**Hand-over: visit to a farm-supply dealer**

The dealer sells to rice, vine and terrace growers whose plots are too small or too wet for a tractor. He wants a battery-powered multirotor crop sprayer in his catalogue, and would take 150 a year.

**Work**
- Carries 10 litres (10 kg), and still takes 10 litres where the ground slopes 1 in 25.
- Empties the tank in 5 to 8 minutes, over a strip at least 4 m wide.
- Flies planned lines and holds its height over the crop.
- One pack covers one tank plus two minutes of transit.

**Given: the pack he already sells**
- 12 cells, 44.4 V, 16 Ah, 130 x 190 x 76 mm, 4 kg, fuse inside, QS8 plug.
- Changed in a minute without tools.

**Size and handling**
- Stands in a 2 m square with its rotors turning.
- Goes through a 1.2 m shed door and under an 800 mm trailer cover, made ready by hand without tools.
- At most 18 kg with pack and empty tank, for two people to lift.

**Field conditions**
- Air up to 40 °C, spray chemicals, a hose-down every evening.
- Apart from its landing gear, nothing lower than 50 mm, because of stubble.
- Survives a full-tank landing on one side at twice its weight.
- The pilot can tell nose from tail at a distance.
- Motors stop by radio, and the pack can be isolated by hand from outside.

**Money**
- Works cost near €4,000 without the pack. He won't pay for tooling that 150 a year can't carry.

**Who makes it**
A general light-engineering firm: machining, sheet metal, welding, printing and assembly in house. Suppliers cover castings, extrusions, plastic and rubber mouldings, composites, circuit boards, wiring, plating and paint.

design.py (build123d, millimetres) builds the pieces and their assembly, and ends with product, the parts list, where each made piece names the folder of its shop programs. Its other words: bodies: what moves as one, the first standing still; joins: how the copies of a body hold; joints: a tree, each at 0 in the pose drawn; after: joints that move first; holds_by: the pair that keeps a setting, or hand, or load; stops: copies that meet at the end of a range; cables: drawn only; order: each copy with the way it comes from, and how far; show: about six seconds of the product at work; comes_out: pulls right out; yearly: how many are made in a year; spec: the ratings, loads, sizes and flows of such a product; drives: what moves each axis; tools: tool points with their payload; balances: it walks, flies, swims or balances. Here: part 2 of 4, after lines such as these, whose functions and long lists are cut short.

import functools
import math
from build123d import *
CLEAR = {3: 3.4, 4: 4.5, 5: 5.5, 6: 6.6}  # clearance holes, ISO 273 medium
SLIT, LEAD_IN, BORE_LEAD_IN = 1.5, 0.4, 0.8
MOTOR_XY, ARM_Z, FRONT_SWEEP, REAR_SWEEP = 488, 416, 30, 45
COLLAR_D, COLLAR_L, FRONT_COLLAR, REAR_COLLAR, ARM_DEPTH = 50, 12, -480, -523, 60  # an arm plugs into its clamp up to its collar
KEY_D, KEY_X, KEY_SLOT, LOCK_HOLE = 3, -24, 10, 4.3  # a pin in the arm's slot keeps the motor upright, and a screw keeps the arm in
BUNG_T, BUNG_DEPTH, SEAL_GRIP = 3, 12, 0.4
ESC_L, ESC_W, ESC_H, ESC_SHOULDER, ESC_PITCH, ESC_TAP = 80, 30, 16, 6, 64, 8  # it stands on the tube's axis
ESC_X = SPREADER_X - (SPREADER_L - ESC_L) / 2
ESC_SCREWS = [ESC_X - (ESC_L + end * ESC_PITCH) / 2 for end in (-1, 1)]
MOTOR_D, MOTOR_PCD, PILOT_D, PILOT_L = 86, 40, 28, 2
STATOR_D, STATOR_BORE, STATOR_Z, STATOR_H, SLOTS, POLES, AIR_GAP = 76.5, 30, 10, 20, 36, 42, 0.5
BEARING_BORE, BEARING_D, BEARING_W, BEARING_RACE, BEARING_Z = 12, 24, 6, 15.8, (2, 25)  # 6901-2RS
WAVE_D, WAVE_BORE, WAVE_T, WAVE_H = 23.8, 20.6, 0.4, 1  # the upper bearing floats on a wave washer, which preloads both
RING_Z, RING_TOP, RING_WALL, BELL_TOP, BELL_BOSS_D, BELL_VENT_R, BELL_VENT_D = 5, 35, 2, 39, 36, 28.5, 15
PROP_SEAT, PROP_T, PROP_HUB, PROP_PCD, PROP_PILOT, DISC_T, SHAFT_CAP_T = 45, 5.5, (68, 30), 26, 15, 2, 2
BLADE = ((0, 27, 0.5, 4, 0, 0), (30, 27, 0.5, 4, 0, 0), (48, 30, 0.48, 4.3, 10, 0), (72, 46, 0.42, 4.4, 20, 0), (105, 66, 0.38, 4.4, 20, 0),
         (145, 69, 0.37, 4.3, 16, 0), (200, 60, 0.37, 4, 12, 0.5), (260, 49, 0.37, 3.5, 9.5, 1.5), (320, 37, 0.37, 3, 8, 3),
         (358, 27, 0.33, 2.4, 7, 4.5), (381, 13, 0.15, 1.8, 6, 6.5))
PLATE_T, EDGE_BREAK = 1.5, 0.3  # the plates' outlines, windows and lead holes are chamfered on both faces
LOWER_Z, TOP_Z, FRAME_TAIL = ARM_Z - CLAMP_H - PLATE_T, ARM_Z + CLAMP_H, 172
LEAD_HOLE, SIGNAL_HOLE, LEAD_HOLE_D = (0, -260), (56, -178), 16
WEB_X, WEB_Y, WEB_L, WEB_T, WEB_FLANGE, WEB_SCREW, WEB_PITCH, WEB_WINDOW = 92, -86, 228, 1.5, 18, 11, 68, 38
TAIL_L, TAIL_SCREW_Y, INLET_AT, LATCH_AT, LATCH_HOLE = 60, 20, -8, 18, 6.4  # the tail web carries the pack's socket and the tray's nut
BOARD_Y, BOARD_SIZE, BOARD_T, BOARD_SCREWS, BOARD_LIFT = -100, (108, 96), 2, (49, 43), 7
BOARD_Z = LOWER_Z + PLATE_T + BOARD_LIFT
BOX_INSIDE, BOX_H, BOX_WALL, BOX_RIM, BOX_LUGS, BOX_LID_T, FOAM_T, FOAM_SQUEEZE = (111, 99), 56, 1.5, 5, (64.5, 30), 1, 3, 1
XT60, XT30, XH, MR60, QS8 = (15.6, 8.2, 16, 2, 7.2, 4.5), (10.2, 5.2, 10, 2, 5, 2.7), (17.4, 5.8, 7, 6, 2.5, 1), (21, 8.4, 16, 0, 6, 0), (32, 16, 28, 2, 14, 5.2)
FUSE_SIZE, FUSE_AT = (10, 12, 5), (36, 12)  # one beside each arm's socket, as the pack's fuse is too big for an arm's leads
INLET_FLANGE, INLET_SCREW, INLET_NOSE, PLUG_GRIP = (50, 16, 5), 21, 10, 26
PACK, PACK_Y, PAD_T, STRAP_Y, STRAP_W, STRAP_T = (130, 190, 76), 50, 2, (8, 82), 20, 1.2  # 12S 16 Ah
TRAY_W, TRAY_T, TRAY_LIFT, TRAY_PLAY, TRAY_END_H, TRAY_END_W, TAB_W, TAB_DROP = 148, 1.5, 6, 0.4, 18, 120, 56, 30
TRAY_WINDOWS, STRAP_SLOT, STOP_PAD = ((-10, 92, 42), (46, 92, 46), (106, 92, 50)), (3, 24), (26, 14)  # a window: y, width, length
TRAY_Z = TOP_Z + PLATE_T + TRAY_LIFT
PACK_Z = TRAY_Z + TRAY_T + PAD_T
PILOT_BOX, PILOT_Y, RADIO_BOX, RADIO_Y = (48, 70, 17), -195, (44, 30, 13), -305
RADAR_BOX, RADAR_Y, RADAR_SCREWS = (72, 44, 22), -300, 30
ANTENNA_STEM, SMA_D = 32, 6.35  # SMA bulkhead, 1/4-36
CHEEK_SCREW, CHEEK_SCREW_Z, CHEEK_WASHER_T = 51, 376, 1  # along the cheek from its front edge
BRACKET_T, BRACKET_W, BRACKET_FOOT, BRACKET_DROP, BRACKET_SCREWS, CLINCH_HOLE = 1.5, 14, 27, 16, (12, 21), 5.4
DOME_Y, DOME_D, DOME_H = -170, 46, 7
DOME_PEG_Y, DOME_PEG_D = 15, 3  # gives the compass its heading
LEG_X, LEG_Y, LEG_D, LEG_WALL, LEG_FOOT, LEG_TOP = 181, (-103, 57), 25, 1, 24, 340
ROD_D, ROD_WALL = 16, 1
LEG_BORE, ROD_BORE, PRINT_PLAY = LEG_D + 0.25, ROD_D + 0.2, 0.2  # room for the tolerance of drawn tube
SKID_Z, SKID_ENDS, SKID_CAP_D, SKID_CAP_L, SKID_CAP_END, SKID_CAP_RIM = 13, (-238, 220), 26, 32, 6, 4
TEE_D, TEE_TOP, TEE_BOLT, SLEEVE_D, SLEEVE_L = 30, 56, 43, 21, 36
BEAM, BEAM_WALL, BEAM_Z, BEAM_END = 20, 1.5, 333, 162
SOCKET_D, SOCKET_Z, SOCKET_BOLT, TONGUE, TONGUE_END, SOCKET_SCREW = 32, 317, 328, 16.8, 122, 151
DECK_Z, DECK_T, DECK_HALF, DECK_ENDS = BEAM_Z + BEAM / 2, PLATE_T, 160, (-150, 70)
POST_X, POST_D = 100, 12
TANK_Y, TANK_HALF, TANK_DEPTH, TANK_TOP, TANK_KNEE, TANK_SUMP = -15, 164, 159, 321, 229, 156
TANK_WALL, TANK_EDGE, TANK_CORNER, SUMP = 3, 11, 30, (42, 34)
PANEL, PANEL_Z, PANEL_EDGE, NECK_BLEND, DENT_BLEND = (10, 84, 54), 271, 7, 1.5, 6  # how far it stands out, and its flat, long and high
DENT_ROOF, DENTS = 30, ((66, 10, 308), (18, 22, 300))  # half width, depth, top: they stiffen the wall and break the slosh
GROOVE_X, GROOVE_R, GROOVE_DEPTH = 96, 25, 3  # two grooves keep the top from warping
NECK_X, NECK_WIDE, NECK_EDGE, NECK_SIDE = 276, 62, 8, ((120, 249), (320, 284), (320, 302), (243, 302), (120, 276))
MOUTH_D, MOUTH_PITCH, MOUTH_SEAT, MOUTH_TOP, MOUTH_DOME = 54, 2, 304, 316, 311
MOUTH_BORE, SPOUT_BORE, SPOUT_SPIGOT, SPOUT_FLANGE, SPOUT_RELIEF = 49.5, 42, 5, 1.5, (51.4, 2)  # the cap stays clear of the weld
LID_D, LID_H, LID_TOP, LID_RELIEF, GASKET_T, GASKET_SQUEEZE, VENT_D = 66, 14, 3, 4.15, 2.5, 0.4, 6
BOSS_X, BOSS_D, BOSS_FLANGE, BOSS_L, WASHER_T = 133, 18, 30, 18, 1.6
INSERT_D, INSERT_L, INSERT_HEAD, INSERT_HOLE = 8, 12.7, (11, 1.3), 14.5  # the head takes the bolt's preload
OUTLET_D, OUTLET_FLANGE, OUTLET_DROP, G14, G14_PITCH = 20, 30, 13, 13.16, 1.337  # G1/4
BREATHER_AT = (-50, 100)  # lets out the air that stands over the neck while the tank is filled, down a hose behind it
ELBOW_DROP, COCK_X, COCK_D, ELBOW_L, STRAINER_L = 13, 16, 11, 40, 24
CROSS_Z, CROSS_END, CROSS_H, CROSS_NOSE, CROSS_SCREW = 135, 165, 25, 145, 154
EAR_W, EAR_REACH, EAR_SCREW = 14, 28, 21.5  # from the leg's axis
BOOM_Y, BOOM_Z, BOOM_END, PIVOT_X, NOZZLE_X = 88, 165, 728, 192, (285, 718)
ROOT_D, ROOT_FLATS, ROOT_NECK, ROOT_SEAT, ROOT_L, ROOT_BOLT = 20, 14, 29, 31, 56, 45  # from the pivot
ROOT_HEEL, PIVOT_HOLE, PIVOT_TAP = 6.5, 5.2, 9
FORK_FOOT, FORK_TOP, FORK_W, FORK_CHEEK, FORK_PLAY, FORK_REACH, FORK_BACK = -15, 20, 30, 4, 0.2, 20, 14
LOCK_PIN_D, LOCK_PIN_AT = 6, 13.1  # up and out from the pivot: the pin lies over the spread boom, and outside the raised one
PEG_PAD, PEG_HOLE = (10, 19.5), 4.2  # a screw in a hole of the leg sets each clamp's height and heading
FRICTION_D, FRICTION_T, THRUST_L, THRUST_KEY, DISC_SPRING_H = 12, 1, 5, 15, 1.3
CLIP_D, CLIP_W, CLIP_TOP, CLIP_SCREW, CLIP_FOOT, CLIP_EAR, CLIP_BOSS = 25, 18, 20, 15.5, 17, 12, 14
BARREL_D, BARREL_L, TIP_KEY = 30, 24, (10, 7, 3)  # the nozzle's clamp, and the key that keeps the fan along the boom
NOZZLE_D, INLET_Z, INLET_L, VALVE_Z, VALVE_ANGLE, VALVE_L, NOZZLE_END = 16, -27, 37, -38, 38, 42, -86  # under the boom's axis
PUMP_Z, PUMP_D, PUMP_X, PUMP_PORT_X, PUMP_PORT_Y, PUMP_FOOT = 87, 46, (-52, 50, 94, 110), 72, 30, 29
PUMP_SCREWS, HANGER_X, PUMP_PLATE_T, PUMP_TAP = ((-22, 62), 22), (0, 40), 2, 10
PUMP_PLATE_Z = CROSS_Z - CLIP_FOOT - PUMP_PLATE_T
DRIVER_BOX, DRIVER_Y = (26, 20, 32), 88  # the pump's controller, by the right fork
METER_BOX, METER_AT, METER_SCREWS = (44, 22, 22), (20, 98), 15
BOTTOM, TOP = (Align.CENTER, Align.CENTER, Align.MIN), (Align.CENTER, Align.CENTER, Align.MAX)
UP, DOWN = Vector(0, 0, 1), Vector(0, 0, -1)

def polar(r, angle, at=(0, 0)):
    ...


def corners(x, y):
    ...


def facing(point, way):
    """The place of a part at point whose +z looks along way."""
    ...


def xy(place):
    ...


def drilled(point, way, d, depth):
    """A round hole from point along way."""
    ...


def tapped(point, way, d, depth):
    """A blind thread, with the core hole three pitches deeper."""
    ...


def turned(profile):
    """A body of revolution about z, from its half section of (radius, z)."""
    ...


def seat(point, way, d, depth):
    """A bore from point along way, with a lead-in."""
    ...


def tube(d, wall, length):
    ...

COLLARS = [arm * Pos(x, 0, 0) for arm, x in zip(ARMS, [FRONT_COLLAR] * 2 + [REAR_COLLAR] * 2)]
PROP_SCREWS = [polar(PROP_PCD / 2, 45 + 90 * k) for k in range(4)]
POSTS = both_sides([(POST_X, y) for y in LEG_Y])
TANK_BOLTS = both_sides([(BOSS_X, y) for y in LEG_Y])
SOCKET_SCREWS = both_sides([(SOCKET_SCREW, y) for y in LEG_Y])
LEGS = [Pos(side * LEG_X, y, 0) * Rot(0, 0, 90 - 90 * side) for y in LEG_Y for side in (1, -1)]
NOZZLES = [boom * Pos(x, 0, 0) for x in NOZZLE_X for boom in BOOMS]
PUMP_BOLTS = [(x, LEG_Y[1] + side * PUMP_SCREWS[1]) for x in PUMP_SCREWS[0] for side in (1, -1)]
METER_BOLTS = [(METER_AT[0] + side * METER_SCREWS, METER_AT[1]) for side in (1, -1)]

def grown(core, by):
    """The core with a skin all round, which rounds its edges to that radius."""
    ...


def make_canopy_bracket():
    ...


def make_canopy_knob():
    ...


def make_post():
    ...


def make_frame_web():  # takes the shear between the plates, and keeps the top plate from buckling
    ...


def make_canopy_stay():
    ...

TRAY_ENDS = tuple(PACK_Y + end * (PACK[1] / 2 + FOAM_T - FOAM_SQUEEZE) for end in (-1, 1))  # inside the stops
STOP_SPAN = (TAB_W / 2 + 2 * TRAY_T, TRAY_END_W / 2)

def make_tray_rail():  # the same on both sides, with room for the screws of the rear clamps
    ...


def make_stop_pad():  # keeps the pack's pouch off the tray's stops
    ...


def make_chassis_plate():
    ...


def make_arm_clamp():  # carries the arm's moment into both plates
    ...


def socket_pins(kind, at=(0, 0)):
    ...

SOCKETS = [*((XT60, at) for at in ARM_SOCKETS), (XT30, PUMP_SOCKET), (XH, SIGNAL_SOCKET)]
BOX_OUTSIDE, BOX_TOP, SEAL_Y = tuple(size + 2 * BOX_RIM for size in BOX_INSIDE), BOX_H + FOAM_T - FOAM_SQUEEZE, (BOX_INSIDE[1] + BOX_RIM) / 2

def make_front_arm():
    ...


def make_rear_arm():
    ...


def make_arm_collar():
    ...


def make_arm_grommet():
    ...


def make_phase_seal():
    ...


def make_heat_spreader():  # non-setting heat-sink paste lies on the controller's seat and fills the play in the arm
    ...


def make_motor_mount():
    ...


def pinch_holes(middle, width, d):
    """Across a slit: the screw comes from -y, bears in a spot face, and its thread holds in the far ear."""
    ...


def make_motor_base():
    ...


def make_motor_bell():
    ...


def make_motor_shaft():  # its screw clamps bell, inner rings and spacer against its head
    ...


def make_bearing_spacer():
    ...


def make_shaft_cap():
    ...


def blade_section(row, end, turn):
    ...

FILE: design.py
def propeller(turn):
    rows = [(row, -1) for row in BLADE[:0:-1]] + [(row, 1) for row in BLADE]
    with BuildPart() as prop:
        add(Solid.make_loft([blade_section(row, end, turn) for row, end in rows]))
        with BuildSketch():
            RectangleRounded(*PROP_HUB, 9)
        extrude(amount=PROP_T)
        Hole(PROP_PILOT / 2, PROP_T)
        with Locations(*PROP_SCREWS):
            Hole(CLEAR[4] / 2, PROP_T)
    return prop.part


def make_propeller_ccw():
    return propeller(1)


def make_propeller_cw():
    return propeller(-1)


def make_propeller_disc():
    with BuildPart() as disc:
        with BuildSketch():
            RectangleRounded(PROP_HUB[0] - 2, PROP_HUB[1] - 2, 8)
        extrude(amount=DISC_T)
        Hole(5)
        with Locations(*PROP_SCREWS):
            Hole(CLEAR[4] / 2)
    return disc.part


# ---- Landing gear

def make_cross_beam():
    with BuildPart() as beam:
        with BuildSketch(Plane.YZ):
            Rectangle(BEAM, BEAM)
            Rectangle(BEAM - 2 * BEAM_WALL, BEAM - 2 * BEAM_WALL, mode=Mode.SUBTRACT)
        extrude(amount=BEAM_END, both=True)
        add([drilled(*hole) for hole in beam_holes()], mode=Mode.SUBTRACT)
    return beam.part


def beam_holes():
    """Point, way, diameter and depth. The wide ones let the posts' screws in from below."""
    top, wall = BEAM / 2, BEAM_WALL + 1
    return [hole for side in (1, -1) for hole in (
        ((side * BOSS_X, 0, top), DOWN, CLEAR[6], BEAM), ((side * SOCKET_SCREW, 0, top), DOWN, CLEAR[5], wall),
        ((side * POST_X, 0, top), DOWN, CLEAR[5], wall), ((side * POST_X, 0, -top), UP, 10, wall))]


def make_leg_socket():
    r = SOCKET_D / 2
    with BuildPart() as socket:
        with BuildSketch(Plane.XY.offset(SOCKET_Z - BEAM_Z)) as plan:
            Circle(r)
            with Locations((TONGUE_END - LEG_X, 0)):
                RectangleRounded(LEG_X - TONGUE_END, TONGUE, 2, align=(Align.MIN, Align.CENTER))
            fillet(plan.vertices().filter_by(lambda v: -r < v.X < -r / 2), 4.5)
        extrude(amount=DECK_Z - SOCKET_Z)
        with BuildSketch(Plane.XY.offset(TONGUE / 2), Plane.XY.offset(-TONGUE / 2 - BEAM)):
            Rectangle(200, 2 * SOCKET_D)
            Circle(r + 2.5, mode=Mode.SUBTRACT)
        extrude(amount=BEAM, mode=Mode.SUBTRACT)
        add(seat((0, 0, SOCKET_Z - BEAM_Z), UP, LEG_BORE, LEG_TOP - SOCKET_Z), mode=Mode.SUBTRACT)
        for x, d in ((BOSS_X, CLEAR[6]), (SOCKET_SCREW, 5)):
            with Locations((x - LEG_X, 0)):
                Hole(d / 2)
        add(drilled((0, -r, SOCKET_BOLT - BEAM_Z), (0, 1, 0), CLEAR[4], SOCKET_D), mode=Mode.SUBTRACT)
    return socket.part


def cross_drilled(d, wall, length, holes):
    """A tube along z from 0, with holes (z, way, diameter) through both walls."""
    with BuildPart() as rod:
        add(tube(d, wall, length))
        add([drilled(Vector(0, 0, z) - Vector(way) * d, way, size, 2 * d) for z, way, size in holes], mode=Mode.SUBTRACT)
    return rod.part


LEG = (LEG_D, LEG_WALL, LEG_TOP - LEG_FOOT, [(TEE_BOLT - LEG_FOOT, (1, 0, 0), CLEAR[3]), (SOCKET_BOLT - LEG_FOOT, (0, 1, 0), CLEAR[4])])
REAR_LEG = (*LEG[:3], LEG[3] + [(z - LEG_FOOT, (0, 1, 0), PEG_HOLE) for z in (CROSS_Z, BOOM_Z)])
SKID = (ROD_D, ROD_WALL, SKID_ENDS[1] - SKID_ENDS[0], [(y - SKID_ENDS[0], (1, 0, 0), CLEAR[3]) for y in LEG_Y])
CROSS_TUBE = (ROD_D, ROD_WALL, 2 * CROSS_END, [(CROSS_END + side * CROSS_SCREW, (1, 0, 0), CLEAR[3]) for side in (1, -1)])
BOOM_TUBE = (ROD_D, ROD_WALL, BOOM_END - PIVOT_X - ROOT_SEAT, [(ROOT_BOLT - ROOT_SEAT, (1, 0, 0), CLEAR[3])])


def make_leg():
    return cross_drilled(*LEG)


def make_rear_leg():
    return cross_drilled(*REAR_LEG)


def make_skid():
    return cross_drilled(*SKID)


def make_skid_tee():
    with BuildPart() as tee:
        Cylinder(SLEEVE_D / 2, SLEEVE_L, rotation=(90, 0, 0))
        foot, top = LEG_FOOT - SKID_Z, TEE_TOP - SKID_Z
        add(turned([(0, 0), (SLEEVE_D / 2 - 1, 0), (TEE_D / 2, foot - 1), (TEE_D / 2, top - 1), (TEE_D / 2 - 0.5, top), (0, top)]))
        add([seat((0, end * SLEEVE_L / 2, 0), (0, -end, 0), ROD_BORE + PRINT_PLAY, SLEEVE_L / 2) for end in (1, -1)], mode=Mode.SUBTRACT)
        add(seat((0, 0, top), DOWN, LEG_BORE + PRINT_PLAY, top - foot), mode=Mode.SUBTRACT)
        add([drilled((-TEE_D, 0, z), (1, 0, 0), CLEAR[3], 2 * TEE_D) for z in (0, TEE_BOLT - SKID_Z)], mode=Mode.SUBTRACT)
        for side in (1, -1):
            add(drilled((side * SLEEVE_D / 2, 0, 0), (side, 0, 0), 8, 6), mode=Mode.SUBTRACT)
    return tee.part


def make_skid_cap():
    """z runs along the skid, from its end toward its middle."""
    with BuildPart() as cap:
        with Locations((0, 0, -SKID_CAP_END)):
            Cylinder(SKID_CAP_D / 2, SKID_CAP_L, align=BOTTOM)
        ends = cap.edges().filter_by(GeomType.CIRCLE).sort_by(Axis.Z)
        fillet(ends[0], 8)
        fillet(cap.edges().filter_by(GeomType.CIRCLE).sort_by(Axis.Z)[-1], SKID_CAP_RIM)
        Cylinder(ROD_D / 2 - 0.15, SKID_CAP_L, align=BOTTOM, mode=Mode.SUBTRACT)
    return cap.part


# ---- Tank

@functools.cache
def tank_core():
    with BuildPart(mode=Mode.PRIVATE) as core:
        with BuildSketch(Plane.XY.offset(TANK_SUMP + TANK_EDGE)):
            RectangleRounded(2 * SUMP[0], 2 * SUMP[1], SUMP[1] - 6)
        for z in (TANK_KNEE + 7, TANK_TOP - TANK_EDGE):
            with BuildSketch(Plane.XY.offset(z)):
                RectangleRounded(2 * (TANK_HALF - TANK_EDGE), 2 * (TANK_DEPTH - TANK_EDGE), TANK_CORNER - TANK_EDGE)
        loft(ruled=True)
    return core.part.solid()


@functools.cache
def neck_core():
    with BuildPart(mode=Mode.PRIVATE) as core:
        with BuildSketch(Plane.XZ):
            Polygon(*NECK_SIDE, align=None)
            offset(amount=-NECK_EDGE, kind=Kind.INTERSECTION)
        extrude(amount=NECK_WIDE, both=True)
        with BuildSketch():
            with Locations((NECK_X / 2, 0)):
                SlotCenterToCenter(NECK_X, NECK_WIDE - 2 * NECK_EDGE)
        extrude(amount=TANK_TOP, mode=Mode.INTERSECT)
    return core.part.solid()


def dent_core(half, depth, top, side):
    floor = TANK_DEPTH - depth + 5
    with BuildPart(mode=Mode.PRIVATE) as core:
        with BuildSketch(Plane.XY.offset(top + 20)):
            Polygon((-half, side * floor), (half, side * floor), (half + 30, side * (floor + 40)), (-half - 30, side * (floor + 40)), align=None)
        extrude(amount=top + 20 - TANK_SUMP, dir=DOWN)
        split(bisect_by=Plane((0, side * (TANK_DEPTH + 5), top - 5), z_dir=(0, *polar(1, 90 + side * DENT_ROOF))), keep=Keep.BOTTOM)
    return core.part.solid()


@functools.cache
def panel_core():
    with BuildPart(mode=Mode.PRIVATE) as core:
        with BuildSketch(Plane.YZ.offset(TANK_HALF + PANEL[0] - PANEL_EDGE)):
            with Locations((0, PANEL_Z)):
                Rectangle(*PANEL[1:])
        extrude(amount=-PANEL_EDGE, taper=-35)
    return core.part.solid()


def creases(solid):
    """The edges at which two faces meet at an angle."""
    normals = {}
    for face in solid.faces():
        for edge in face.edges():
            normals.setdefault(edge, []).append(face.normal_at(edge @ 0.5))
    return ShapeList(edge for edge, pair in normals.items() if pair[0].get_angle(pair[-1]) > 8)


@functools.cache
def tank_body(wall):
    """The closed tank's outside, or with wall its inside."""
    with BuildPart(mode=Mode.PRIVATE) as body:
        panel = grown(panel_core(), PANEL_EDGE - wall)
        add([grown(tank_core(), TANK_EDGE - wall), panel, panel.mirror(Plane.YZ)])
        add(grown(neck_core(), NECK_EDGE - wall))
        add(drilled((NECK_X, 0, MOUTH_DOME - wall), DOWN, MOUTH_D - 2 * wall, 18 - wall))
        fillet(creases(body.part).filter_by(lambda edge: (edge @ 0.5).X > TANK_HALF + PANEL[0] - wall - 1 and (edge @ 0.5).Z < MOUTH_SEAT), NECK_BLEND + wall)
        for side in (1, -1):
            for dent in DENTS:
                add(grown(dent_core(*dent, side), 5 + wall), mode=Mode.SUBTRACT)
        if not wall:
            fillet(creases(body.part).filter_by(lambda edge: abs((edge @ 0.5).Y) > PANEL[1]), DENT_BLEND)
        with Locations(*[(side * GROOVE_X, 0, TANK_TOP + GROOVE_R - GROOVE_DEPTH) for side in (1, -1)]):
            Cylinder(GROOVE_R + wall, 2 * TANK_DEPTH, rotation=(90, 0, 0), mode=Mode.SUBTRACT)
    return body.part.solid()


def tank_holes():
    """Point, way and diameter of the holes for the bosses, the outlet and the breather."""
    return [*(((x, y - TANK_Y, TANK_TOP), DOWN, BOSS_D) for x, y in TANK_BOLTS), ((0, 0, TANK_SUMP), UP, OUTLET_D),
            ((BREATHER_AT[0], BREATHER_AT[1] - TANK_Y, TANK_TOP), DOWN, OUTLET_D)]


def make_tank():
    with BuildPart() as tank:
        add(tank_body(0))
        add(tank_body(TANK_WALL), mode=Mode.SUBTRACT)
        add([drilled((NECK_X, 0, MOUTH_SEAT), UP, NECK_WIDE, 20), drilled((NECK_X, 0, MOUTH_SEAT), DOWN, MOUTH_BORE, SPOUT_SPIGOT + 1)], mode=Mode.SUBTRACT)
        add([drilled(*hole, 2 * TANK_WALL) for hole in tank_holes()], mode=Mode.SUBTRACT)
    return tank.part


def make_tank_boss():  # spin-welded into the tank's top
    r, flange = BOSS_D / 2 - 0.05, BEAM_Z - BEAM / 2 - TANK_TOP
    with BuildPart() as boss:
        add(turned([(0, flange - BOSS_L), (r - 1, flange - BOSS_L), (r, flange + 1 - BOSS_L), (r, 0), (BOSS_FLANGE / 2, 0), (BOSS_FLANGE / 2, flange), (0, flange)]))
        add([drilled((0, 0, flange), DOWN, INSERT_D, INSERT_HOLE), drilled((0, 0, flange), DOWN, INSERT_HEAD[0] + 0.2, INSERT_HEAD[1])], mode=Mode.SUBTRACT)
    return boss.part


def make_filler_spout():  # spin-welded into the tank's mouth
    r, bore, spigot, top = MOUTH_D / 2, SPOUT_BORE / 2, MOUTH_BORE / 2 - 0.1, MOUTH_TOP - MOUTH_SEAT
    relief, thread = SPOUT_RELIEF[0] / 2, SPOUT_FLANGE + SPOUT_RELIEF[1]
    with BuildPart() as spout:
        add(turned([(bore, -SPOUT_SPIGOT), (spigot - 1, -SPOUT_SPIGOT), (spigot, 1 - SPOUT_SPIGOT), (spigot, 0), (r, 0), (r, SPOUT_FLANGE), (relief, SPOUT_FLANGE),
                    (relief, thread), (r, thread), (r, top - 1), (r - 1, top), (bore, top)]))
    return spout.part


def make_tank_outlet():
    r = OUTLET_D / 2 - 0.05
    with BuildPart() as outlet:
        add(turned([(G14 / 2, -OUTLET_DROP), (r - LEAD_IN, -OUTLET_DROP), (r, LEAD_IN - OUTLET_DROP), (r, -2.5), (OUTLET_FLANGE / 2, -2.5), (OUTLET_FLANGE / 2, 0), (r, 0),
                    (r, TANK_WALL - LEAD_IN), (r - LEAD_IN, TANK_WALL), (G14 / 2, TANK_WALL)]))
    return outlet.part


def make_filler_cap():
    """z runs from the ceiling, which presses the gasket."""
    r, thread, rim = LID_D / 2, MOUTH_D / 2, LID_TOP - LID_H
    with BuildPart() as cap:
        add(turned([(VENT_D / 2, 0), (thread + 0.5, 0), (thread + 0.5, -LID_RELIEF), (thread, -LID_RELIEF), (thread, rim), (r - LEAD_IN, rim), (r, rim + LEAD_IN),
                    (r, LID_TOP - 1), (r - 1, LID_TOP), (VENT_D / 2, LID_TOP)]))
    return cap.part


def make_cap_gasket():
    with BuildPart() as gasket:
        add(tube(MOUTH_D + 0.6, 6, GASKET_T))
    return gasket.part


# ---- Boom and pump

def leg_ring(way):
    """The plan of a clamp round a leg, with its ears toward way along x, and the pad for its peg screw toward -y."""
    with BuildSketch(mode=Mode.PRIVATE) as ring:
        Circle(SOCKET_D / 2)
        with Locations((way * EAR_REACH / 2, 0)):
            RectangleRounded(EAR_REACH, EAR_W, 2)
        RectangleRounded(*PEG_PAD, 1, align=(Align.CENTER, Align.MAX))
    return ring.sketch


def inside_corners(sketch):
    """The re-entrant corners of a sketch, which a cutter leaves round."""
    face = sketch.face()
    return [v for v in face.vertices() if sum(face.is_inside(Vector(v) + Vector(polar(0.2, 15 * k + 4))) for k in range(24)) > 13]


def leg_clamp_cuts(way, foot, top):
    slit = Solid.make_box(EAR_REACH, SLIT, top - foot, Plane((min(way, 0) * EAR_REACH, -SLIT / 2, foot)))
    return [seat((0, 0, top), DOWN, LEG_BORE, top - foot), slit, *pinch_holes((way * EAR_SCREW, 0, 0), EAR_W, 4), drilled((0, 0, 0), (0, -1, 0), 4, PEG_PAD[1])]


def make_cross_clamp():
    nose = LEG_X - CROSS_NOSE
    with BuildPart() as clamp:
        with BuildSketch() as plan:
            add(leg_ring(1))
            with Locations((-nose / 2, 0)):
                RectangleRounded(nose, ROD_D + 5, 1.5)
            fillet(inside_corners(plan.sketch_local), 4.5)
        extrude(amount=CROSS_H / 2, both=True)
        add(leg_clamp_cuts(1, -CROSS_H / 2, CROSS_H / 2), mode=Mode.SUBTRACT)
        add(seat((-nose, 0, 0), (1, 0, 0), ROD_BORE, CROSS_END - CROSS_NOSE), mode=Mode.SUBTRACT)
        add([drilled((CROSS_SCREW - LEG_X, 0, 0), way, d, CROSS_H) for way, d in ((DOWN, CLEAR[3]), (UP, 3))], mode=Mode.SUBTRACT)
    return clamp.part


# Along y from the boom's axis: the fixed cheek's inside, the other's inside, and its outside
FORK_FIXED = -ROOT_FLATS / 2 - FRICTION_T
FORK_FREE = FORK_PLAY - FORK_FIXED
FORK_OUTSIDE = FORK_FREE + FORK_CHEEK


def boom_fork(side):
    x, y = PIVOT_X - LEG_X, BOOM_Y - LEG_Y[1]
    with BuildPart() as fork:
        with BuildSketch(Plane.XY.offset(FORK_FOOT)) as plan:
            add(leg_ring(-1))
            with Locations((x - FORK_BACK, y + FORK_OUTSIDE)):
                RectangleRounded(FORK_BACK + FORK_REACH, FORK_W, 2, align=(Align.MIN, Align.MAX))
            fillet(inside_corners(plan.sketch_local), 4.5)
        extrude(amount=FORK_TOP - FORK_FOOT)
        with BuildSketch(Plane.XY.offset(-ROOT_D / 2)):  # the floor stops the boom when spread, the back wall when raised
            with Locations((x - ROOT_D / 2, y + FORK_FIXED)):
                RectangleRounded(3 * FORK_REACH, FORK_FREE - FORK_FIXED, 3.2, align=Align.MIN)
        extrude(amount=FORK_TOP - FORK_FOOT, mode=Mode.SUBTRACT)
        with BuildSketch(Plane.XZ.offset(-y)):
            with Locations((x, 0)):
                SlotOverall(THRUST_KEY + 0.3, FRICTION_D + 0.3)
        extrude(amount=-FORK_OUTSIDE, mode=Mode.SUBTRACT)
        add(leg_clamp_cuts(-1, FORK_FOOT, FORK_TOP), mode=Mode.SUBTRACT)
        add([tapped((x, y + FORK_FIXED, 0), (0, -1, 0), 5, PIVOT_TAP), drilled((x + LOCK_PIN_AT, y + FORK_OUTSIDE, LOCK_PIN_AT), (0, -1, 0), LOCK_PIN_D + 0.1, FORK_W)], mode=Mode.SUBTRACT)
        if side < 0:
            mirror(about=Plane.YZ, mode=Mode.REPLACE)
    return fork.part


def make_left_boom_fork():
    return boom_fork(1)


def make_right_boom_fork():
    return boom_fork(-1)


def make_thrust_sleeve():  # its oblong keeps it from turning with the boom
    with BuildPart() as sleeve:
        with BuildSketch():
            SlotOverall(THRUST_KEY, FRICTION_D)
            Circle(CLEAR[5] / 2, mode=Mode.SUBTRACT)
        extrude(amount=THRUST_L)
    return sleeve.part


def make_boom_root():
    """z runs out along the boom from the pivot."""
    r, bore = ROOT_D / 2, ROD_BORE / 2
    with BuildPart() as root:
        add(turned([(0, -ROOT_HEEL), (r - 4, -ROOT_HEEL), (r, 0), (r, ROOT_L - LEAD_IN), (r - LEAD_IN, ROOT_L), (bore + LEAD_IN, ROOT_L), (bore, ROOT_L - LEAD_IN), (bore, ROOT_SEAT), (0, ROOT_SEAT)]))
        with Locations(*[(0, side * (ROOT_FLATS + ROOT_D) / 2, ROOT_NECK) for side in (1, -1)]):
            Box(2 * ROOT_D, ROOT_D, ROOT_L, align=TOP, mode=Mode.SUBTRACT)
        add([drilled((0, -r, 0), (0, 1, 0), PIVOT_HOLE, ROOT_D), drilled((-r, 0, ROOT_BOLT), (1, 0, 0), CLEAR[3], ROOT_D)], mode=Mode.SUBTRACT)
    return root.part


def make_boom_tube():
    return cross_drilled(*BOOM_TUBE)


def make_cross_tube():
    return cross_drilled(*CROSS_TUBE)


def make_tube_clip():
    """Clamps on a 16 mm tube along x, and carries the pump on an M6 thread."""
    with BuildPart() as clip:
        with BuildSketch(Plane.YZ) as section:
            Circle(CLIP_D / 2)
            for width, reach in ((CLIP_EAR, CLIP_TOP), (CLIP_BOSS, -CLIP_FOOT)):
                with Locations((0, reach / 2)):
                    RectangleRounded(width, abs(reach), 1.5)
            fillet(inside_corners(section.sketch_local), 3.2)
        extrude(amount=CLIP_W / 2, both=True)
        add([seat((end * CLIP_W / 2, 0, 0), (-end, 0, 0), ROD_BORE, CLIP_W / 2) for end in (1, -1)], mode=Mode.SUBTRACT)
        Box(CLIP_W, SLIT, CLIP_TOP, align=BOTTOM, mode=Mode.SUBTRACT)
        add([*pinch_holes((0, 0, CLIP_SCREW), CLIP_EAR, 3), drilled((0, 0, 0), DOWN, 6, CLIP_FOOT)], mode=Mode.SUBTRACT)
    return clip.part


def make_pump_plate():
    (left, right), half = PUMP_SCREWS
    with BuildPart() as part:
        with BuildSketch() as outline:
            with Locations(((left + right) / 2, LEG_Y[1])):
                Rectangle(right - left + 16, 2 * half + 16)
            with Locations(METER_AT):
                Rectangle(METER_BOX[0], METER_BOX[1] + 2)
            fillet(outline.vertices(), 4)
            for d, places in ((CLEAR[4], PUMP_BOLTS), (CLEAR[6], [(x, LEG_Y[1]) for x in HANGER_X]), (CLEAR[3], METER_BOLTS)):
                with Locations(*places):
                    Circle(d / 2, mode=Mode.SUBTRACT)
            with Locations(*[((left + right) / 2, LEG_Y[1] + side * (half - 2)) for side in (1, -1)]):
                SlotOverall(60, 10, mode=Mode.SUBTRACT)
        extrude(amount=PUMP_PLATE_T)
    return part.part


# ---- Bought parts

HEADS = {3: (5.5, 5.7, 1.65, 2.5), 4: (7, 7.6, 2.2, 3), 5: (8.5, 9.5, 2.75, 4), 6: (10, 10.5, 3.3, 5)}  # cap head, button head and its height, key


@functools.cache
def screw(d, length, button=False):
    """ISO 4762, or ISO 7380 with a button head."""
    cap, dome, low, key = HEADS[d]
    head = [(dome / 2, 0), (dome / 2, 0.15 * low), (0.45 * dome, 0.4 * low), (0.42 * d, low), (0, low)] if button else [(cap / 2, 0), (cap / 2, 0.9 * d), (0.45 * cap, d), (0, d)]
    with BuildPart() as part:
        add(turned([(0, -length), (0.38 * d, -length), (d / 2, 0.12 * d - length), (d / 2, 0), *head]))
        with BuildSketch(Plane.XY.offset(head[-1][1])):
            RegularPolygon((0.62 * d if button else key) / 2, 6, major_radius=False)
        extrude(amount=-0.55 * head[-1][1], mode=Mode.SUBTRACT)
    return part.part

@functools.cache
def nut(d, flats, height, collar=0.0):
    with BuildPart() as part:
        with BuildSketch():
            RegularPolygon(flats / 2, 6, major_radius=False)
        extrude(amount=height)
        if collar:
            Cylinder(0.47 * flats, height + collar, align=BOTTOM)
        Hole(d / 2)
    return part.part


def clinch_nut(d, hole, outside):
    with BuildPart() as part:
        add(turned([(d / 2, -0.9), (hole / 2, -0.9), (hole / 2, 0), (outside / 2, 0), (outside / 2, 2), (d / 2, 2)]))
    return part.part


def make_thumb_screw():  # DIN 464
    return turned([(0, -10), (1.9, -10), (2.5, -9.4), (2.5, 0), (5, 0), (5, 7.5), (9.6, 7.5), (10, 7.9), (10, 11.1), (9.6, 11.5), (0, 11.5)])


def make_key_pin():  # ISO 2338
    r = KEY_D / 2
    return turned([(0, 0), (r - 0.3, 0), (r, 0.3), (r, 9.7), (r - 0.3, 10), (0, 10)])


def make_lock_pin():  # its two balls stand out behind the fork, and are drawn pressed in
    r, tip = LOCK_PIN_D / 2 - 0.02, -FORK_W - 7
    with BuildPart() as pin:
        add(turned([(0, tip), (r - 0.8, tip), (r, tip + 0.8), (r, 0), (5, 0), (5, 2), (4, 4), (4, 10), (7, 12), (7, 14), (2.5, 14), (2.5, 17), (0, 17)]))
    return pin.part


def make_tank_insert():  # its knurl, 8.7 across, is melted into the boss, and drawn at the hole's size
    r, (head, low) = INSERT_D / 2 + 0.04, INSERT_HEAD
    return turned([(3, 0), (3, -INSERT_L), (r - 0.2, -INSERT_L), (r, 1.5 - INSERT_L), (r, -low), (head / 2, -low), (head / 2, 0)])


def make_wave_washer():  # three waves, drawn a little into its seats
    r, mean, rise = WAVE_D / 2, (WAVE_D + WAVE_BORE) / 4, (WAVE_H - WAVE_T) / 2 + 0.1
    wave = [(x * mean, WAVE_H / 2 + z * rise) for x, z in ((-1.1, -1), (-1, -1), (-0.87, 0), (-0.55, 1), (-0.45, 1), (0.45, -1), (0.55, -1), (0.87, 0), (1, 1), (1.1, 1))]
    with BuildPart() as washer:
        with BuildSketch(Plane.XZ):
            Polygon(*((x, z - WAVE_T / 2) for x, z in wave), *((x, z + WAVE_T / 2) for x, z in reversed(wave)), align=None)
        extrude(amount=r + 1, both=True)
        with Locations((0, 0, -1)):
            add(tube(WAVE_D, (WAVE_D - WAVE_BORE) / 2, WAVE_H + 2), mode=Mode.INTERSECT)
    return washer.part


def make_bearing_inner():
    return tube(BEARING_RACE, (BEARING_RACE - BEARING_BORE) / 2, BEARING_W)


def make_bearing_outer():
    r, race = BEARING_D / 2, BEARING_RACE / 2 + 0.1
    return turned([(race, 0.3), (r - 1.8, 0.3), (r - 1.8, 0), (r, 0), (r, BEARING_W), (r - 1.8, BEARING_W), (r - 1.8, BEARING_W - 0.3), (race, BEARING_W - 0.3)])


def make_stator():
    r = STATOR_D / 2
    with BuildPart() as stator:
        with BuildSketch():
            Circle(r)
            with PolarLocations(r, SLOTS, 180 / SLOTS):
                Rectangle(4, 1.6, mode=Mode.SUBTRACT)
            Circle(STATOR_BORE / 2, mode=Mode.SUBTRACT)
        extrude(amount=STATOR_H)
        with BuildSketch(Plane.XY.offset(-3)):
            with PolarLocations(r - 7.5, SLOTS):
                Rectangle(10, 4.1)
        extrude(amount=STATOR_H + 6)
    return stator.part


def make_magnet_ring():
    inside, face = MOTOR_D / 2 - RING_WALL, STATOR_D / 2 + AIR_GAP
    with BuildPart() as ring:
        with Locations((0, 0, RING_Z)):
            add(tube(MOTOR_D, RING_WALL, RING_TOP - RING_Z))
        with BuildSketch(Plane.XY.offset(STATOR_Z)):
            with PolarLocations(face, POLES):
                Rectangle(inside - face + 0.5, 4.8, align=(Align.MIN, Align.CENTER))
        extrude(amount=STATOR_H)
    return ring.part


PHASE_SOCKET = Pos(ESC_X - ESC_L, 0, -MR60[1] / 2) * Plane.YZ.location


def make_speed_controller():  # its aluminium case gives off its heat through the flat top
    with BuildPart() as case:
        with BuildSketch(Plane.YZ.offset(ESC_X)) as section:
            Rectangle(ESC_W, ESC_H, align=(Align.CENTER, Align.MIN))
            fillet(section.vertices().group_by(Axis.Y)[-1], ESC_SHOULDER)
        extrude(amount=-ESC_L)
        add(PHASE_SOCKET * socket_shell(MR60))
        add([drilled((x, 0, ESC_H), DOWN, 3, ESC_TAP) for x in ESC_SCREWS], mode=Mode.SUBTRACT)
    return case.part


def cased(size, radius):
    with BuildPart() as case:
        with BuildSketch():
            RectangleRounded(*size[:2], radius)
        extrude(amount=size[2])
    return case.part


FRONT_PORTS, SIDE_PORTS = (-16, -8, 0, 8, 16), (5, 13, 21, 29)


def make_flight_controller():
    with BuildPart() as case:
        add(cased(PILOT_BOX, 2))
        chamfer(case.faces().sort_by(Axis.Z)[-1].edges(), 1)
        with Locations(*[(x, -PILOT_BOX[1] / 2, 8) for x in FRONT_PORTS], *[(side * PILOT_BOX[0] / 2, y, 8) for y in SIDE_PORTS for side in (1, -1)]):
            Box(6, 6, 5, mode=Mode.SUBTRACT)
    return case.part


def make_radar():
    with BuildPart() as case:
        add(cased(RADAR_BOX, 6))
        chamfer(case.faces().sort_by(Axis.Z)[-1].edges(), 3)
        add([drilled((side * RADAR_SCREWS, 0, 0), UP, 3, 7) for side in (1, -1)], mode=Mode.SUBTRACT)
    return case.part


def make_satellite_dome():
    with BuildPart() as dome:
        Cylinder(DOME_D / 2, DOME_H, align=BOTTOM)
        fillet(dome.faces().sort_by(Axis.Z)[-1].edges(), DOME_H - 2)
        Cylinder(5, 10, align=TOP)
        add(drilled((0, DOME_PEG_Y, 0), DOWN, DOME_PEG_D, 4))
    return dome.part


def antenna(place, length, slant, heading):
    """A whip on a knuckle. z = 0 is its shoulder under the plate."""
    knuckle, way = Vector(0, 0, -ANTENNA_STEM), Vector(*polar(math.sin(math.radians(slant)), heading - 90), -math.cos(math.radians(slant)))
    with BuildPart() as whip:
        Cylinder(SMA_D / 2, 8, align=BOTTOM)
        Cylinder(4.8, ANTENNA_STEM, align=TOP)
        with Locations(knuckle):
            Sphere(5.5)
        with Locations(facing(knuckle, way)):
            add(turned([(0, 0), (4.5, 0), (4.5, 0.45 * length), (2.6, 0.6 * length), (2.2, length - 1), (1.4, length), (0, length)]))
    return whip.part


def socket_shell(kind):
    with BuildPart() as shell:
        add(cased(kind[:3], 1))
        with BuildSketch(Plane.XY.offset(kind[2])):
            add(plug_nose(kind))
        extrude(amount=-kind[2] / 2, mode=Mode.SUBTRACT)
    return shell.part


def make_socket(kind):
    shell = socket_shell(kind)
    with BuildPart() as socket:
        add(shell)
        with Locations(*socket_pins(kind)):
            Cylinder(kind[5] / 2 - 0.1, BOARD_T + 1.5, align=TOP)
    return socket.part


def make_pack_socket():  # z = 0 is the face of its flange, behind the tail web
    shell = Pos(0, 0, INLET_NOSE - QS8[2]) * socket_shell(QS8)
    with BuildPart() as socket:
        with BuildSketch():
            RectangleRounded(*INLET_FLANGE[:2], 3)
            Rectangle(QS8[0] - 1, QS8[1] - 1, mode=Mode.SUBTRACT)
        extrude(amount=-INLET_FLANGE[2])
        add(shell)
        with Locations((INLET_SCREW, 0), (-INLET_SCREW, 0)):
            Hole(1.5)
    return socket.part


def plug_nose(kind, tight=0.0):
    with BuildSketch(mode=Mode.PRIVATE) as nose:
        Rectangle(kind[0] - 2 + tight, kind[1] - 2 + tight)
        chamfer(nose.vertices().group_by(Axis.X)[-1], kind[1] / 5)  # the key
    return nose.sketch


def make_plug(kind, grip=None):
    w, d, h = kind[:3]
    with BuildPart() as plug:
        add(cased((w, d, grip or h / 2), 1))
        with BuildSketch():
            add(plug_nose(kind, 0.04))
        extrude(amount=0.5 - h / 2)
    return plug.part


def make_battery():
    with BuildPart() as pack:
        Box(*PACK, align=BOTTOM)
        fillet(pack.edges().filter_by(Axis.Y), 5)
    return pack.part


def make_strap():  # round the pack and its tray
    low, high = TRAY_Z - PACK_Z, PACK[2]
    with BuildPart() as strap:
        with BuildSketch(Plane.XZ):
            for t, mode in ((STRAP_T, Mode.ADD), (0, Mode.SUBTRACT)):
                with BuildSketch(mode=mode) as loop:
                    with Locations((0, (low + high) / 2)):
                        Rectangle(PACK[0] + 2 * t, high - low + 2 * t)
                    fillet(loop.vertices().group_by(Axis.Y)[-1], 5 + t)
        extrude(amount=STRAP_W / 2, both=True)
    return strap.part


def cable_tie(d, held):
    """Round a tube of d along z, and round what it holds against the tube's +x side."""
    with BuildPart() as tie:
        with BuildSketch():
            for t, mode in ((0.8, Mode.ADD), (0, Mode.SUBTRACT)):
                a = math.degrees(math.acos((d - held[0]) / 2 / held[1]))
                with BuildLine(mode=Mode.PRIVATE) as loop:
                    big, small = CenterArc((0, 0), d / 2 + t, a, 360 - 2 * a), CenterArc((held[1], 0), held[0] / 2 + t, -a, 2 * a)
                    Line(big @ 1, small @ 0)
                    Line(small @ 1, big @ 0)
                make_face(loop.edges(), mode=mode)
        extrude(amount=1.5, both=True)
    return tie.part


def make_disc_springs():  # two nested, pressed from 1.55 high
    r, h = FRICTION_D / 2, DISC_SPRING_H
    return turned([(2.6, 0.1), (r - 0.4, 0), (r, 0), (r, h - 0.1), (3.2, h), (2.6, h)])


def make_plate_grommet():
    r = LEAD_HOLE_D / 2
    return turned([(r - 2.5, -1.5), (r, -1.5), (r + 0.8, 0), (r, 0), (r, PLATE_T), (r + 2, PLATE_T), (r + 2, PLATE_T + 1.5), (r - 2.5, PLATE_T + 1.5)])


def make_breather():  # with a socket for a 10 mm hose along +y
    with BuildPart() as breather:
        Cylinder(G14 / 2, 9, align=TOP)
        with BuildSketch():
            RegularPolygon(8.5, 6, major_radius=False)
        extrude(amount=3)
        Cylinder(8, 19, align=BOTTOM)
        add(drilled((0, 0, 11), (0, 1, 0), 14, 22))
        add([drilled((0, 0, -9), UP, 8, 24), drilled((0, 0, 11), (0, 1, 0), 7, 22), drilled((0, 12, 11), (0, 1, 0), 10, 10)], mode=Mode.SUBTRACT)
    return breather.part


def make_boom_plug():  # its soft ribs take up the tube's tolerance, and are drawn as a plain shank
    r, bore = ROD_D / 2, ROD_D / 2 - ROD_WALL + 0.02
    with BuildPart() as plug:
        add(turned([(bore - 1.5, -8), (bore - 0.5, -8), (bore, -7), (bore, 0), (r, 0), (r, 1), (r - 1, 2), (0, 2), (0, 0.5), (bore - 1.5, 0.5)]))
    return plug.part


def make_vent_valve():
    with BuildPart() as valve:
        add(turned([(0.6, -1.5), (VENT_D / 2 + 0.2, -1.5), (VENT_D / 2 + 0.6, 0), (VENT_D / 2, 0), (VENT_D / 2, LID_TOP), (5, LID_TOP), (4, LID_TOP + 1), (0.6, LID_TOP + 1)]))
    return valve.part


def make_elbow():
    """G1/4 to a 10 mm hose along +x, with the seat and the two stops of its cock. z = 0 is its shoulder."""
    z, along = -ELBOW_DROP, (1, 0, 0)
    with BuildPart() as elbow:
        Cylinder(G14 / 2, 9, align=BOTTOM)
        with BuildSketch():
            RegularPolygon(8.5, 6, major_radius=False)
        extrude(amount=-4)
        Cylinder(7.5, ELBOW_DROP, align=TOP)
        with Locations((0, 0, z)):
            Sphere(8)
        add([drilled((0, 0, z), along, 14, ELBOW_L), drilled((ELBOW_L - 13, 0, z), along, 17.5, 13), drilled((COCK_X, 0, z + 8.5), DOWN, 17, 17.5)])
        add([drilled((COCK_X + x, y, z - 9), DOWN, 2, 3) for x, y in ((6, -4), (-4, 6))])
        add([drilled((0, 0, 9), DOWN, 8, 24), drilled((0, 0, z), along, 7, ELBOW_L), drilled((ELBOW_L - 12, 0, z), along, 10, 12),
             drilled((COCK_X, 0, z + 6), DOWN, COCK_D, 15)], mode=Mode.SUBTRACT)
    return elbow.part


def make_stop_cock():  # open, with its lever along the hose
    with BuildPart() as cock:
        add(drilled((0, 0, 5.98), DOWN, COCK_D - 0.04, 18))
        with BuildSketch(Plane.XY.offset(-12)):
            RectangleRounded(20, 6, 2, align=(Align.MIN, Align.CENTER))
        extrude(amount=2.8)
        add(drilled((-COCK_D, 0, 0), (1, 0, 0), 7, 2 * COCK_D), mode=Mode.SUBTRACT)
    return cock.part


def make_strainer():  # a ribbed barrel, which unscrews at its seam to give up its mesh, drawn without it
    half = STRAINER_L / 2
    with BuildPart() as barrel:
        add(turned([(3.5, -6), (5, -6), (5, 0), (10, 0), (10, half - 0.4), (9.5, half), (10, half + 0.4), (10, STRAINER_L), (5, STRAINER_L), (5, STRAINER_L - 7),
                    (3.5, STRAINER_L - 7), (3.5, STRAINER_L - 8), (8, STRAINER_L - 8), (8, 2), (3.5, 2)]))
        with BuildSketch(Plane.XY.offset(half + 1)):
            with PolarLocations(10, 8):
                Circle(1.2)
        extrude(amount=half - 2)
    return barrel.part


def hose_fitting(hose, flats, length):
    """A straight push-in fitting with an M10 x 1 thread toward -z."""
    with BuildPart() as fitting:
        with BuildSketch():
            RegularPolygon(flats / 2, 6, major_radius=False)
        extrude(amount=length / 2)
        Cylinder(flats / 2 - 0.5, length, align=BOTTOM)
        Cylinder(5, 6, align=TOP)
        add([drilled((0, 0, -6), UP, 5, length), drilled((0, 0, length), DOWN, hose + 2, length / 2)], mode=Mode.SUBTRACT)
    return fitting.part


SMALL_FITTING, LARGE_FITTING = (6, 12, 12), (10, 18, 14)  # hose, across flats, length


def collet(hose, flats, length):
    with BuildPart() as ring:
        add(turned([(hose / 2, -length / 2), (hose / 2 + 1, -length / 2), (hose / 2 + 1, 1.5), (flats / 2, 1.5), (flats / 2, 4), (hose / 2, 4)]))
    return ring.part


def make_hose_tee():
    """M10 x 1 toward -z, one 6 mm hose straight on and one along +x."""
    with BuildPart() as tee:
        Cylinder(5, 6, align=TOP)
        add([drilled((0, 0, 0), UP, 13, 30), drilled((0, 0, 12), (1, 0, 0), 12, 17)])
        add([drilled((0, 0, -6), UP, 6, 36), drilled((0, 0, 12), (1, 0, 0), 5.8, 17)], mode=Mode.SUBTRACT)
    return tee.part


def make_flow_meter():
    length, width, height = METER_BOX
    with BuildPart() as meter:
        add(cased(METER_BOX, 4))
        add(drilled((0, 0, height), UP, width - 4, 4))
        add(drilled((-length / 2, 0, 13), (1, 0, 0), 6, length), mode=Mode.SUBTRACT)
        for side in (1, -1):
            add([drilled((side * length / 2, 0, 13), (-side, 0, 0), 10, 7), drilled((side * METER_SCREWS, 0, 0), UP, 3, 7)], mode=Mode.SUBTRACT)
    return meter.part


def pump_rotor(play):
    """Shaft, magnet and eccentric along x."""
    tail, neck = PUMP_X[:2]
    with BuildPart() as rotor:
        add([drilled((tail + 8 - play, 0, 0), (1, 0, 0), 6 + play / 5, neck - tail + 2 + 2 * play), drilled((tail + 24 - play, 0, 0), (1, 0, 0), 26 + play, 56 + 2 * play),
             drilled((neck + 2 - play, 0, 0 if play else 1.5), (1, 0, 0), 14 + 8 * play, 6 + 2 * play)])
    return rotor.part


def make_pump():
    tail, neck, head, end = PUMP_X
    (left, right), half = PUMP_SCREWS
    with BuildPart() as pump:
        add(drilled((tail, 0, 0), (1, 0, 0), PUMP_D, neck - tail + 1))
        fillet(pump.edges().filter_by(GeomType.CIRCLE).sort_by(Axis.X)[0], 4)
        with BuildSketch(Plane.YZ.offset(neck)):
            RectangleRounded(PUMP_D + 4, PUMP_D + 1, 12)
        extrude(amount=head - neck)
        add([drilled((head, 0, 0), (1, 0, 0), 30, end - head), drilled((PUMP_PORT_X, -PUMP_PORT_Y, 4), (0, 1, 0), 20, 2 * PUMP_PORT_Y)])
        add([drilled((head, y, z), (1, 0, 0), 5.5, 3) for y, z in corners(17, 16)])
        add(drilled((end, 0, 0), (1, 0, 0), 9, 2))  # the bypass valve's setting screw
        with BuildSketch(Plane.YZ.offset(neck + 8), Plane.YZ.offset(head - 11)):  # the flanges of the head's two joints
            RectangleRounded(PUMP_D + 7, PUMP_D + 4, 13)
        extrude(amount=3)
        with BuildSketch(Plane.XY.offset(PUMP_FOOT)):
            with Locations((left, 0), (right, 0)):
                RectangleRounded(14, 2 * half + 14, 4)
        extrude(amount=-PUMP_TAP - 2)
        add([pump_rotor(0.5), drilled((tail, 0, 0), (1, 0, 0), 2, 9)], mode=Mode.SUBTRACT)  # with its breather
        add([drilled((x, y - LEG_Y[1], PUMP_FOOT), DOWN, 4, PUMP_TAP) for x, y in PUMP_BOLTS], mode=Mode.SUBTRACT)
        add(drilled((PUMP_PORT_X, -PUMP_PORT_Y, 4), (0, 1, 0), 7, 2 * PUMP_PORT_Y), mode=Mode.SUBTRACT)
        add([drilled((PUMP_PORT_X, side * PUMP_PORT_Y, 4), (0, -side, 0), 10, 7) for side in (1, -1)], mode=Mode.SUBTRACT)
    return pump.part


VALVE = Pos(0, 0, VALVE_Z) * Rot(0, -90 - VALVE_ANGLE, 0)  # z runs down the branch of the anti-drip valve


def nozzle_body(through):
    """Clamped round the boom, and fed from -x. The liquid goes down the branch to the valve's diaphragm and comes back to the tip."""
    with BuildPart() as body:
        Cylinder(BARREL_D / 2, BARREL_L, rotation=(0, 90, 0))
        chamfer(body.edges().filter_by(GeomType.CIRCLE), 2)
        Box(CLIP_EAR, CLIP_EAR, CLIP_TOP, align=BOTTOM)
        add([drilled((0, 0, 0), DOWN, NOZZLE_D, -NOZZLE_END), drilled((-INLET_L, 0, INLET_Z), (1, 0, 0), 13, INLET_L + (INLET_L if through else 15))])
        with Locations(VALVE):
            Cylinder(NOZZLE_D / 2 - 0.5, VALVE_L, align=BOTTOM)
            with Locations((3.5, 0), (-3.5, 0)):
                Cylinder(1.75, VALVE_L, align=BOTTOM, mode=Mode.SUBTRACT)
        add([drilled((-INLET_L, 0, INLET_Z), (1, 0, 0), 5, INLET_L + (INLET_L if through else 3)), drilled((0, 0, INLET_Z), DOWN, 4.5, 9),
             drilled((0, 0, NOZZLE_END), UP, 6, VALVE_Z - NOZZLE_END - 2)], mode=Mode.SUBTRACT)
        add([drilled((side * INLET_L, 0, INLET_Z), (-side, 0, 0), 10, 7) for side in ((-1, 1) if through else (-1,))], mode=Mode.SUBTRACT)
        add([*(seat((end * BARREL_L / 2, 0, 0), (-end, 0, 0), ROD_BORE, BARREL_L / 2) for end in (1, -1)), *pinch_holes((0, 0, CLIP_SCREW), CLIP_EAR, 3)], mode=Mode.SUBTRACT)
        Box(BARREL_L, SLIT, CLIP_TOP, align=BOTTOM, mode=Mode.SUBTRACT)
        with BuildSketch(Plane.XY.offset(NOZZLE_END)):
            SlotOverall(TIP_KEY[0] + 0.2, TIP_KEY[1] + 0.2)
        extrude(amount=TIP_KEY[2] + 0.2, mode=Mode.SUBTRACT)
    return body.part


def ribbed_cap(profile, r, z0, z1):
    with BuildPart() as cap:
        add(turned(profile))
        with BuildSketch(Plane.XY.offset(z0)):
            with PolarLocations(r, 8):
                Circle(1.8)
        extrude(amount=z1 - z0)
    return cap.part


def make_valve_cap():
    r = NOZZLE_D / 2 - 0.5
    return ribbed_cap([(r, -8), (12, -8), (12.5, -7), (12.5, 5), (9, 9), (0, 9), (0, 1.5), (r - 1.5, 1.5), (r - 1.5, 0), (r, 0)], 12.3, -6, 4)


def make_nozzle_cap():
    r = NOZZLE_D / 2
    return ribbed_cap([(r, 12), (11, 12), (12, 11), (12, -2), (9.5, -5), (9, -10), (5.6, -10), (5.6, -2), (r, -2)], 11.8, 0, 9)


def make_nozzle_tip():
    with BuildPart() as tip:
        add(turned([(2.5, 0), (7.5, 0), (7.5, -2), (5.5, -2), (5.5, -15), (0.5, -15), (0.5, -11.5), (2.5, -10)]))
        with BuildSketch():
            SlotOverall(*TIP_KEY[:2])
            Circle(2.5, mode=Mode.SUBTRACT)
        extrude(amount=TIP_KEY[2])
        with BuildSketch(Plane.YZ):
            Polygon((-1.2, -15), (1.2, -15), (0, -12), align=None)  # the slot that spreads the fan along the boom
        extrude(amount=6, both=True, mode=Mode.SUBTRACT)
    return tip.part


# ---- Where the pieces stand

FLIP = Rot(180, 0, 0)
ALONG_X, AGAINST_X, ALONG_Y, AGAINST_Y = Rot(0, 90, 0), Rot(0, -90, 0), Rot(-90, 0, 0), Rot(90, 0, 0)
DECK_TOP, LOWER_TOP, TOP_TOP, BOARD_TOP = DECK_Z + DECK_T, LOWER_Z + PLATE_T, TOP_Z + PLATE_T, BOARD_Z + BOARD_T
SOCKET_PLACES = [Pos(x, BOARD_Y + y, BOARD_TOP) for _, (x, y) in SOCKETS]
PLUG_PLACES = [place * Pos(0, 0, kind[2]) for place, (kind, _) in zip(SOCKET_PLACES, SOCKETS)]
LID = Pos(NECK_X, TANK_Y, MOUTH_TOP + GASKET_T - GASKET_SQUEEZE)
ELBOW = Pos(0, TANK_Y, TANK_SUMP - OUTLET_DROP) * Rot(0, 0, 265)
COCK = ELBOW * Pos(COCK_X, 0, -ELBOW_DROP)
BREATHER = Pos(*BREATHER_AT, TANK_TOP + OUTLET_DROP)
BOX = Pos(0, BOARD_Y, LOWER_TOP)
BOX_SCREWS = [BOX * Pos(*at, BOX_TOP) for at in corners(*BOX_LUGS)]
INLET = Pos(0, FRAME_TAIL - WEB_T, ARM_Z + INLET_AT) * ALONG_Y
LATCH = Pos(0, FRAME_TAIL, ARM_Z + LATCH_AT)
STOP_PADS = [Pos(side * sum(STOP_SPAN) / 2, y, TRAY_Z + TRAY_END_H - STOP_PAD[1] / 2) * turn for y, turn in zip(TRAY_ENDS, (ALONG_Y, AGAINST_Y)) for side in (1, -1)]
# The front arms' leads cross, so the right one's grommet is turned over.
BUNGS = [collar * Pos(BUNG_DEPTH - ARM_DEPTH, 0, 0) * Rot(turn, 0, 0) for collar, turn in zip(COLLARS, (0, 180, 0, 0))]
DRIVER = Pos(FORK_BACK - PIVOT_X, DRIVER_Y, BOOM_Z) * ALONG_X
PUMP = Pos(0, LEG_Y[1], PUMP_Z)
METER = Pos(*METER_AT, PUMP_PLATE_Z + PUMP_PLATE_T)
HOSE_TEE = METER * Pos(-METER_BOX[0] / 2, 0, 13) * AGAINST_X * Rot(0, 0, 90)
STRAINER = PUMP * Pos(PUMP_PORT_X, -PUMP_PORT_Y, 4) * AGAINST_Y
SUCTION = STRAINER * Pos(0, 0, STRAINER_L)
FITTINGS = [*(nozzle * Pos(-INLET_L, 0, INLET_Z) * AGAINST_X for nozzle in NOZZLES), *(nozzle * Pos(INLET_L, 0, INLET_Z) * ALONG_X for nozzle in NOZZLES[:2]),
            PUMP * Pos(PUMP_PORT_X, PUMP_PORT_Y, 4) * ALONG_Y, METER * Pos(METER_BOX[0] / 2, 0, 13) * ALONG_X]
CLIPS = NOZZLES + [Pos(x, LEG_Y[1], CROSS_Z) for x in HANGER_X]
PIVOTS = [Pos(side * PIVOT_X, BOOM_Y, BOOM_Z) for side in (1, -1)]
LOCK_PINS = [at * Pos(side * LOCK_PIN_AT, FORK_OUTSIDE, LOCK_PIN_AT) * ALONG_Y for at, side in zip(PIVOTS, (1, -1))]
LEG_BOLTS = [Pos(*xy(at), SOCKET_BOLT) * turn for at, turn in zip(LEGS, (AGAINST_Y, AGAINST_Y, ALONG_Y, ALONG_Y))]

if __name__ == "__main__":
    clamp, front_arm, rear_arm, collar, mount = make_arm_clamp(), make_front_arm(), make_rear_arm(), make_arm_collar(), make_motor_mount()
    key_pin, arm_grommet, phase_seal, phase_plug, wave = make_key_pin(), make_arm_grommet(), make_phase_seal(), make_plug(MR60), make_wave_washer()
    base, bell, shaft, spacer, shaft_cap, disc = make_motor_base(), make_motor_bell(), make_motor_shaft(), make_bearing_spacer(), make_shaft_cap(), make_propeller_disc()
    stator, magnets, inner, outer, controller = make_stator(), make_magnet_ring(), make_bearing_inner(), make_bearing_outer(), make_speed_controller()
    cw, ccw, post, web, stay, knob, bracket = make_propeller_cw(), make_propeller_ccw(), make_post(), make_frame_web(), make_canopy_stay(), make_canopy_knob(), make_canopy_bracket()
    rail, strap, clinch, boss, insert, grommet = make_tray_rail(), make_strap(), clinch_nut(4, CLINCH_HOLE, 7.9), make_tank_boss(), make_tank_insert(), make_plate_grommet()
    beam, leg_socket, leg, rear_leg, tee, skid, skid_cap = make_cross_beam(), make_leg_socket(), make_leg(), make_rear_leg(), make_skid_tee(), make_skid(), make_skid_cap()
    cross_clamp, root, boom_tube, clip, port = make_cross_clamp(), make_boom_root(), make_boom_tube(), make_tube_clip(), make_tank_outlet()
    inner_nozzle, outer_nozzle, valve_cap, nozzle_cap, tip = nozzle_body(True), nozzle_body(False), make_valve_cap(), make_nozzle_cap(), make_nozzle_tip()
    fitting, small_collet, xt60, xt60_plug = hose_fitting(*SMALL_FITTING), collet(*SMALL_FITTING), make_socket(XT60), make_plug(XT60)
    m3_nut, m4_nut, sma_nut, m3_insert = nut(3, 5.5, 2.4, 1.6), nut(4, 7, 3.2, 1.8), nut(SMA_D, 8, 2), turned([(1.5, 0), (1.5, -5), (2, -5), (2, 0)])
    m4_nylon, m5_nylon, hose_tie, lead_tie = tube(12, 3.85, CHEEK_WASHER_T), tube(FRICTION_D, 3.35, FRICTION_T), cable_tie(ROD_D, (6.2, 11.1)), cable_tie(LEG_D, (12.4, 11))
    m6_washer, boom_plug, sleeve, disc_springs, lock_pin = tube(12, 2.8, WASHER_T), make_boom_plug(), make_thrust_sleeve(), make_disc_springs(), make_lock_pin()
    stop_pad, spreader, arm_fuse = make_stop_pad(), make_heat_spreader(), cased(FUSE_SIZE, 1)
    assembly = Compound(children=[
        *[Pos(0, y, BEAM_Z) * beam for y in LEG_Y],  # Cross beam
        *[at * Pos(0, 0, BEAM_Z) * leg_socket for at in LEGS],  # Leg socket
        Pos(0, 0, DECK_Z) * make_chassis_plate(),  # Chassis plate-1
        *[Pos(*at, DECK_TOP) * screw(5, 16, True) for at in SOCKET_SCREWS],  # Socket screw
        *[Pos(*at, DECK_TOP) * post for at in POSTS],  # Post
        *[Pos(*at, DECK_Z - BEAM_WALL) * FLIP * screw(5, 12) for at in POSTS],  # Post foot screw
        *[Pos(*at, LOWER_TOP) * screw(5, 12, True) for at in POSTS],  # Post head screw
        *[at * Pos(0, 0, LEG_FOOT) * leg for at in LEGS[:2]],  # Leg
        *[at * Pos(0, 0, LEG_FOOT) * rear_leg for at in LEGS[2:]],  # Rear leg
        *[at * Pos(0, 0, SOCKET_D / 2) * screw(4, 40) for at in LEG_BOLTS],  # Leg bolt
        *[at * Pos(0, 0, -SOCKET_D / 2) * FLIP * m4_nut for at in LEG_BOLTS],  # Leg nut
        *[at * Pos(0, 0, SKID_Z) * tee for at in LEGS],  # Skid tee
        *[at * Pos(TEE_D / 2, 0, TEE_BOLT) * ALONG_X * screw(3, 35, True) for at in LEGS],  # Tee bolt
        *[at * Pos(-TEE_D / 2, 0, TEE_BOLT) * AGAINST_X * m3_nut for at in LEGS],  # Tee nut
        *[Pos(side * LEG_X, SKID_ENDS[0], SKID_Z) * ALONG_Y * skid for side in (1, -1)],  # Skid
        *[at * Pos(SLEEVE_D / 2, 0, SKID_Z) * ALONG_X * screw(3, 25, True) for at in LEGS],  # Skid bolt
        *[at * Pos(-SLEEVE_D / 2, 0, SKID_Z) * AGAINST_X * m3_nut for at in LEGS],  # Skid nut
        *[Pos(side * LEG_X, SKID_ENDS[0], SKID_Z) * ALONG_Y * skid_cap for side in (1, -1)],  # Front skid cap
        *[Pos(side * LEG_X, SKID_ENDS[1], SKID_Z) * AGAINST_Y * skid_cap for side in (1, -1)],  # Rear skid cap

        Pos(0, TANK_Y, 0) * make_tank(),  # Tank-1
        *[Pos(*at, TANK_TOP) * boss for at in TANK_BOLTS],  # Tank boss
        *[Pos(*at, BEAM_Z - BEAM / 2) * insert for at in TANK_BOLTS],  # Tank insert
        *[Pos(*at, DECK_TOP) * m6_washer for at in TANK_BOLTS],  # Tank washer
        *[Pos(*at, DECK_TOP + WASHER_T) * screw(6, 35) for at in TANK_BOLTS],  # Tank bolt
        Pos(0, TANK_Y, TANK_SUMP) * port,  # Tank outlet-1
        Pos(*BREATHER_AT, TANK_TOP) * FLIP * port,  # Breather port-1
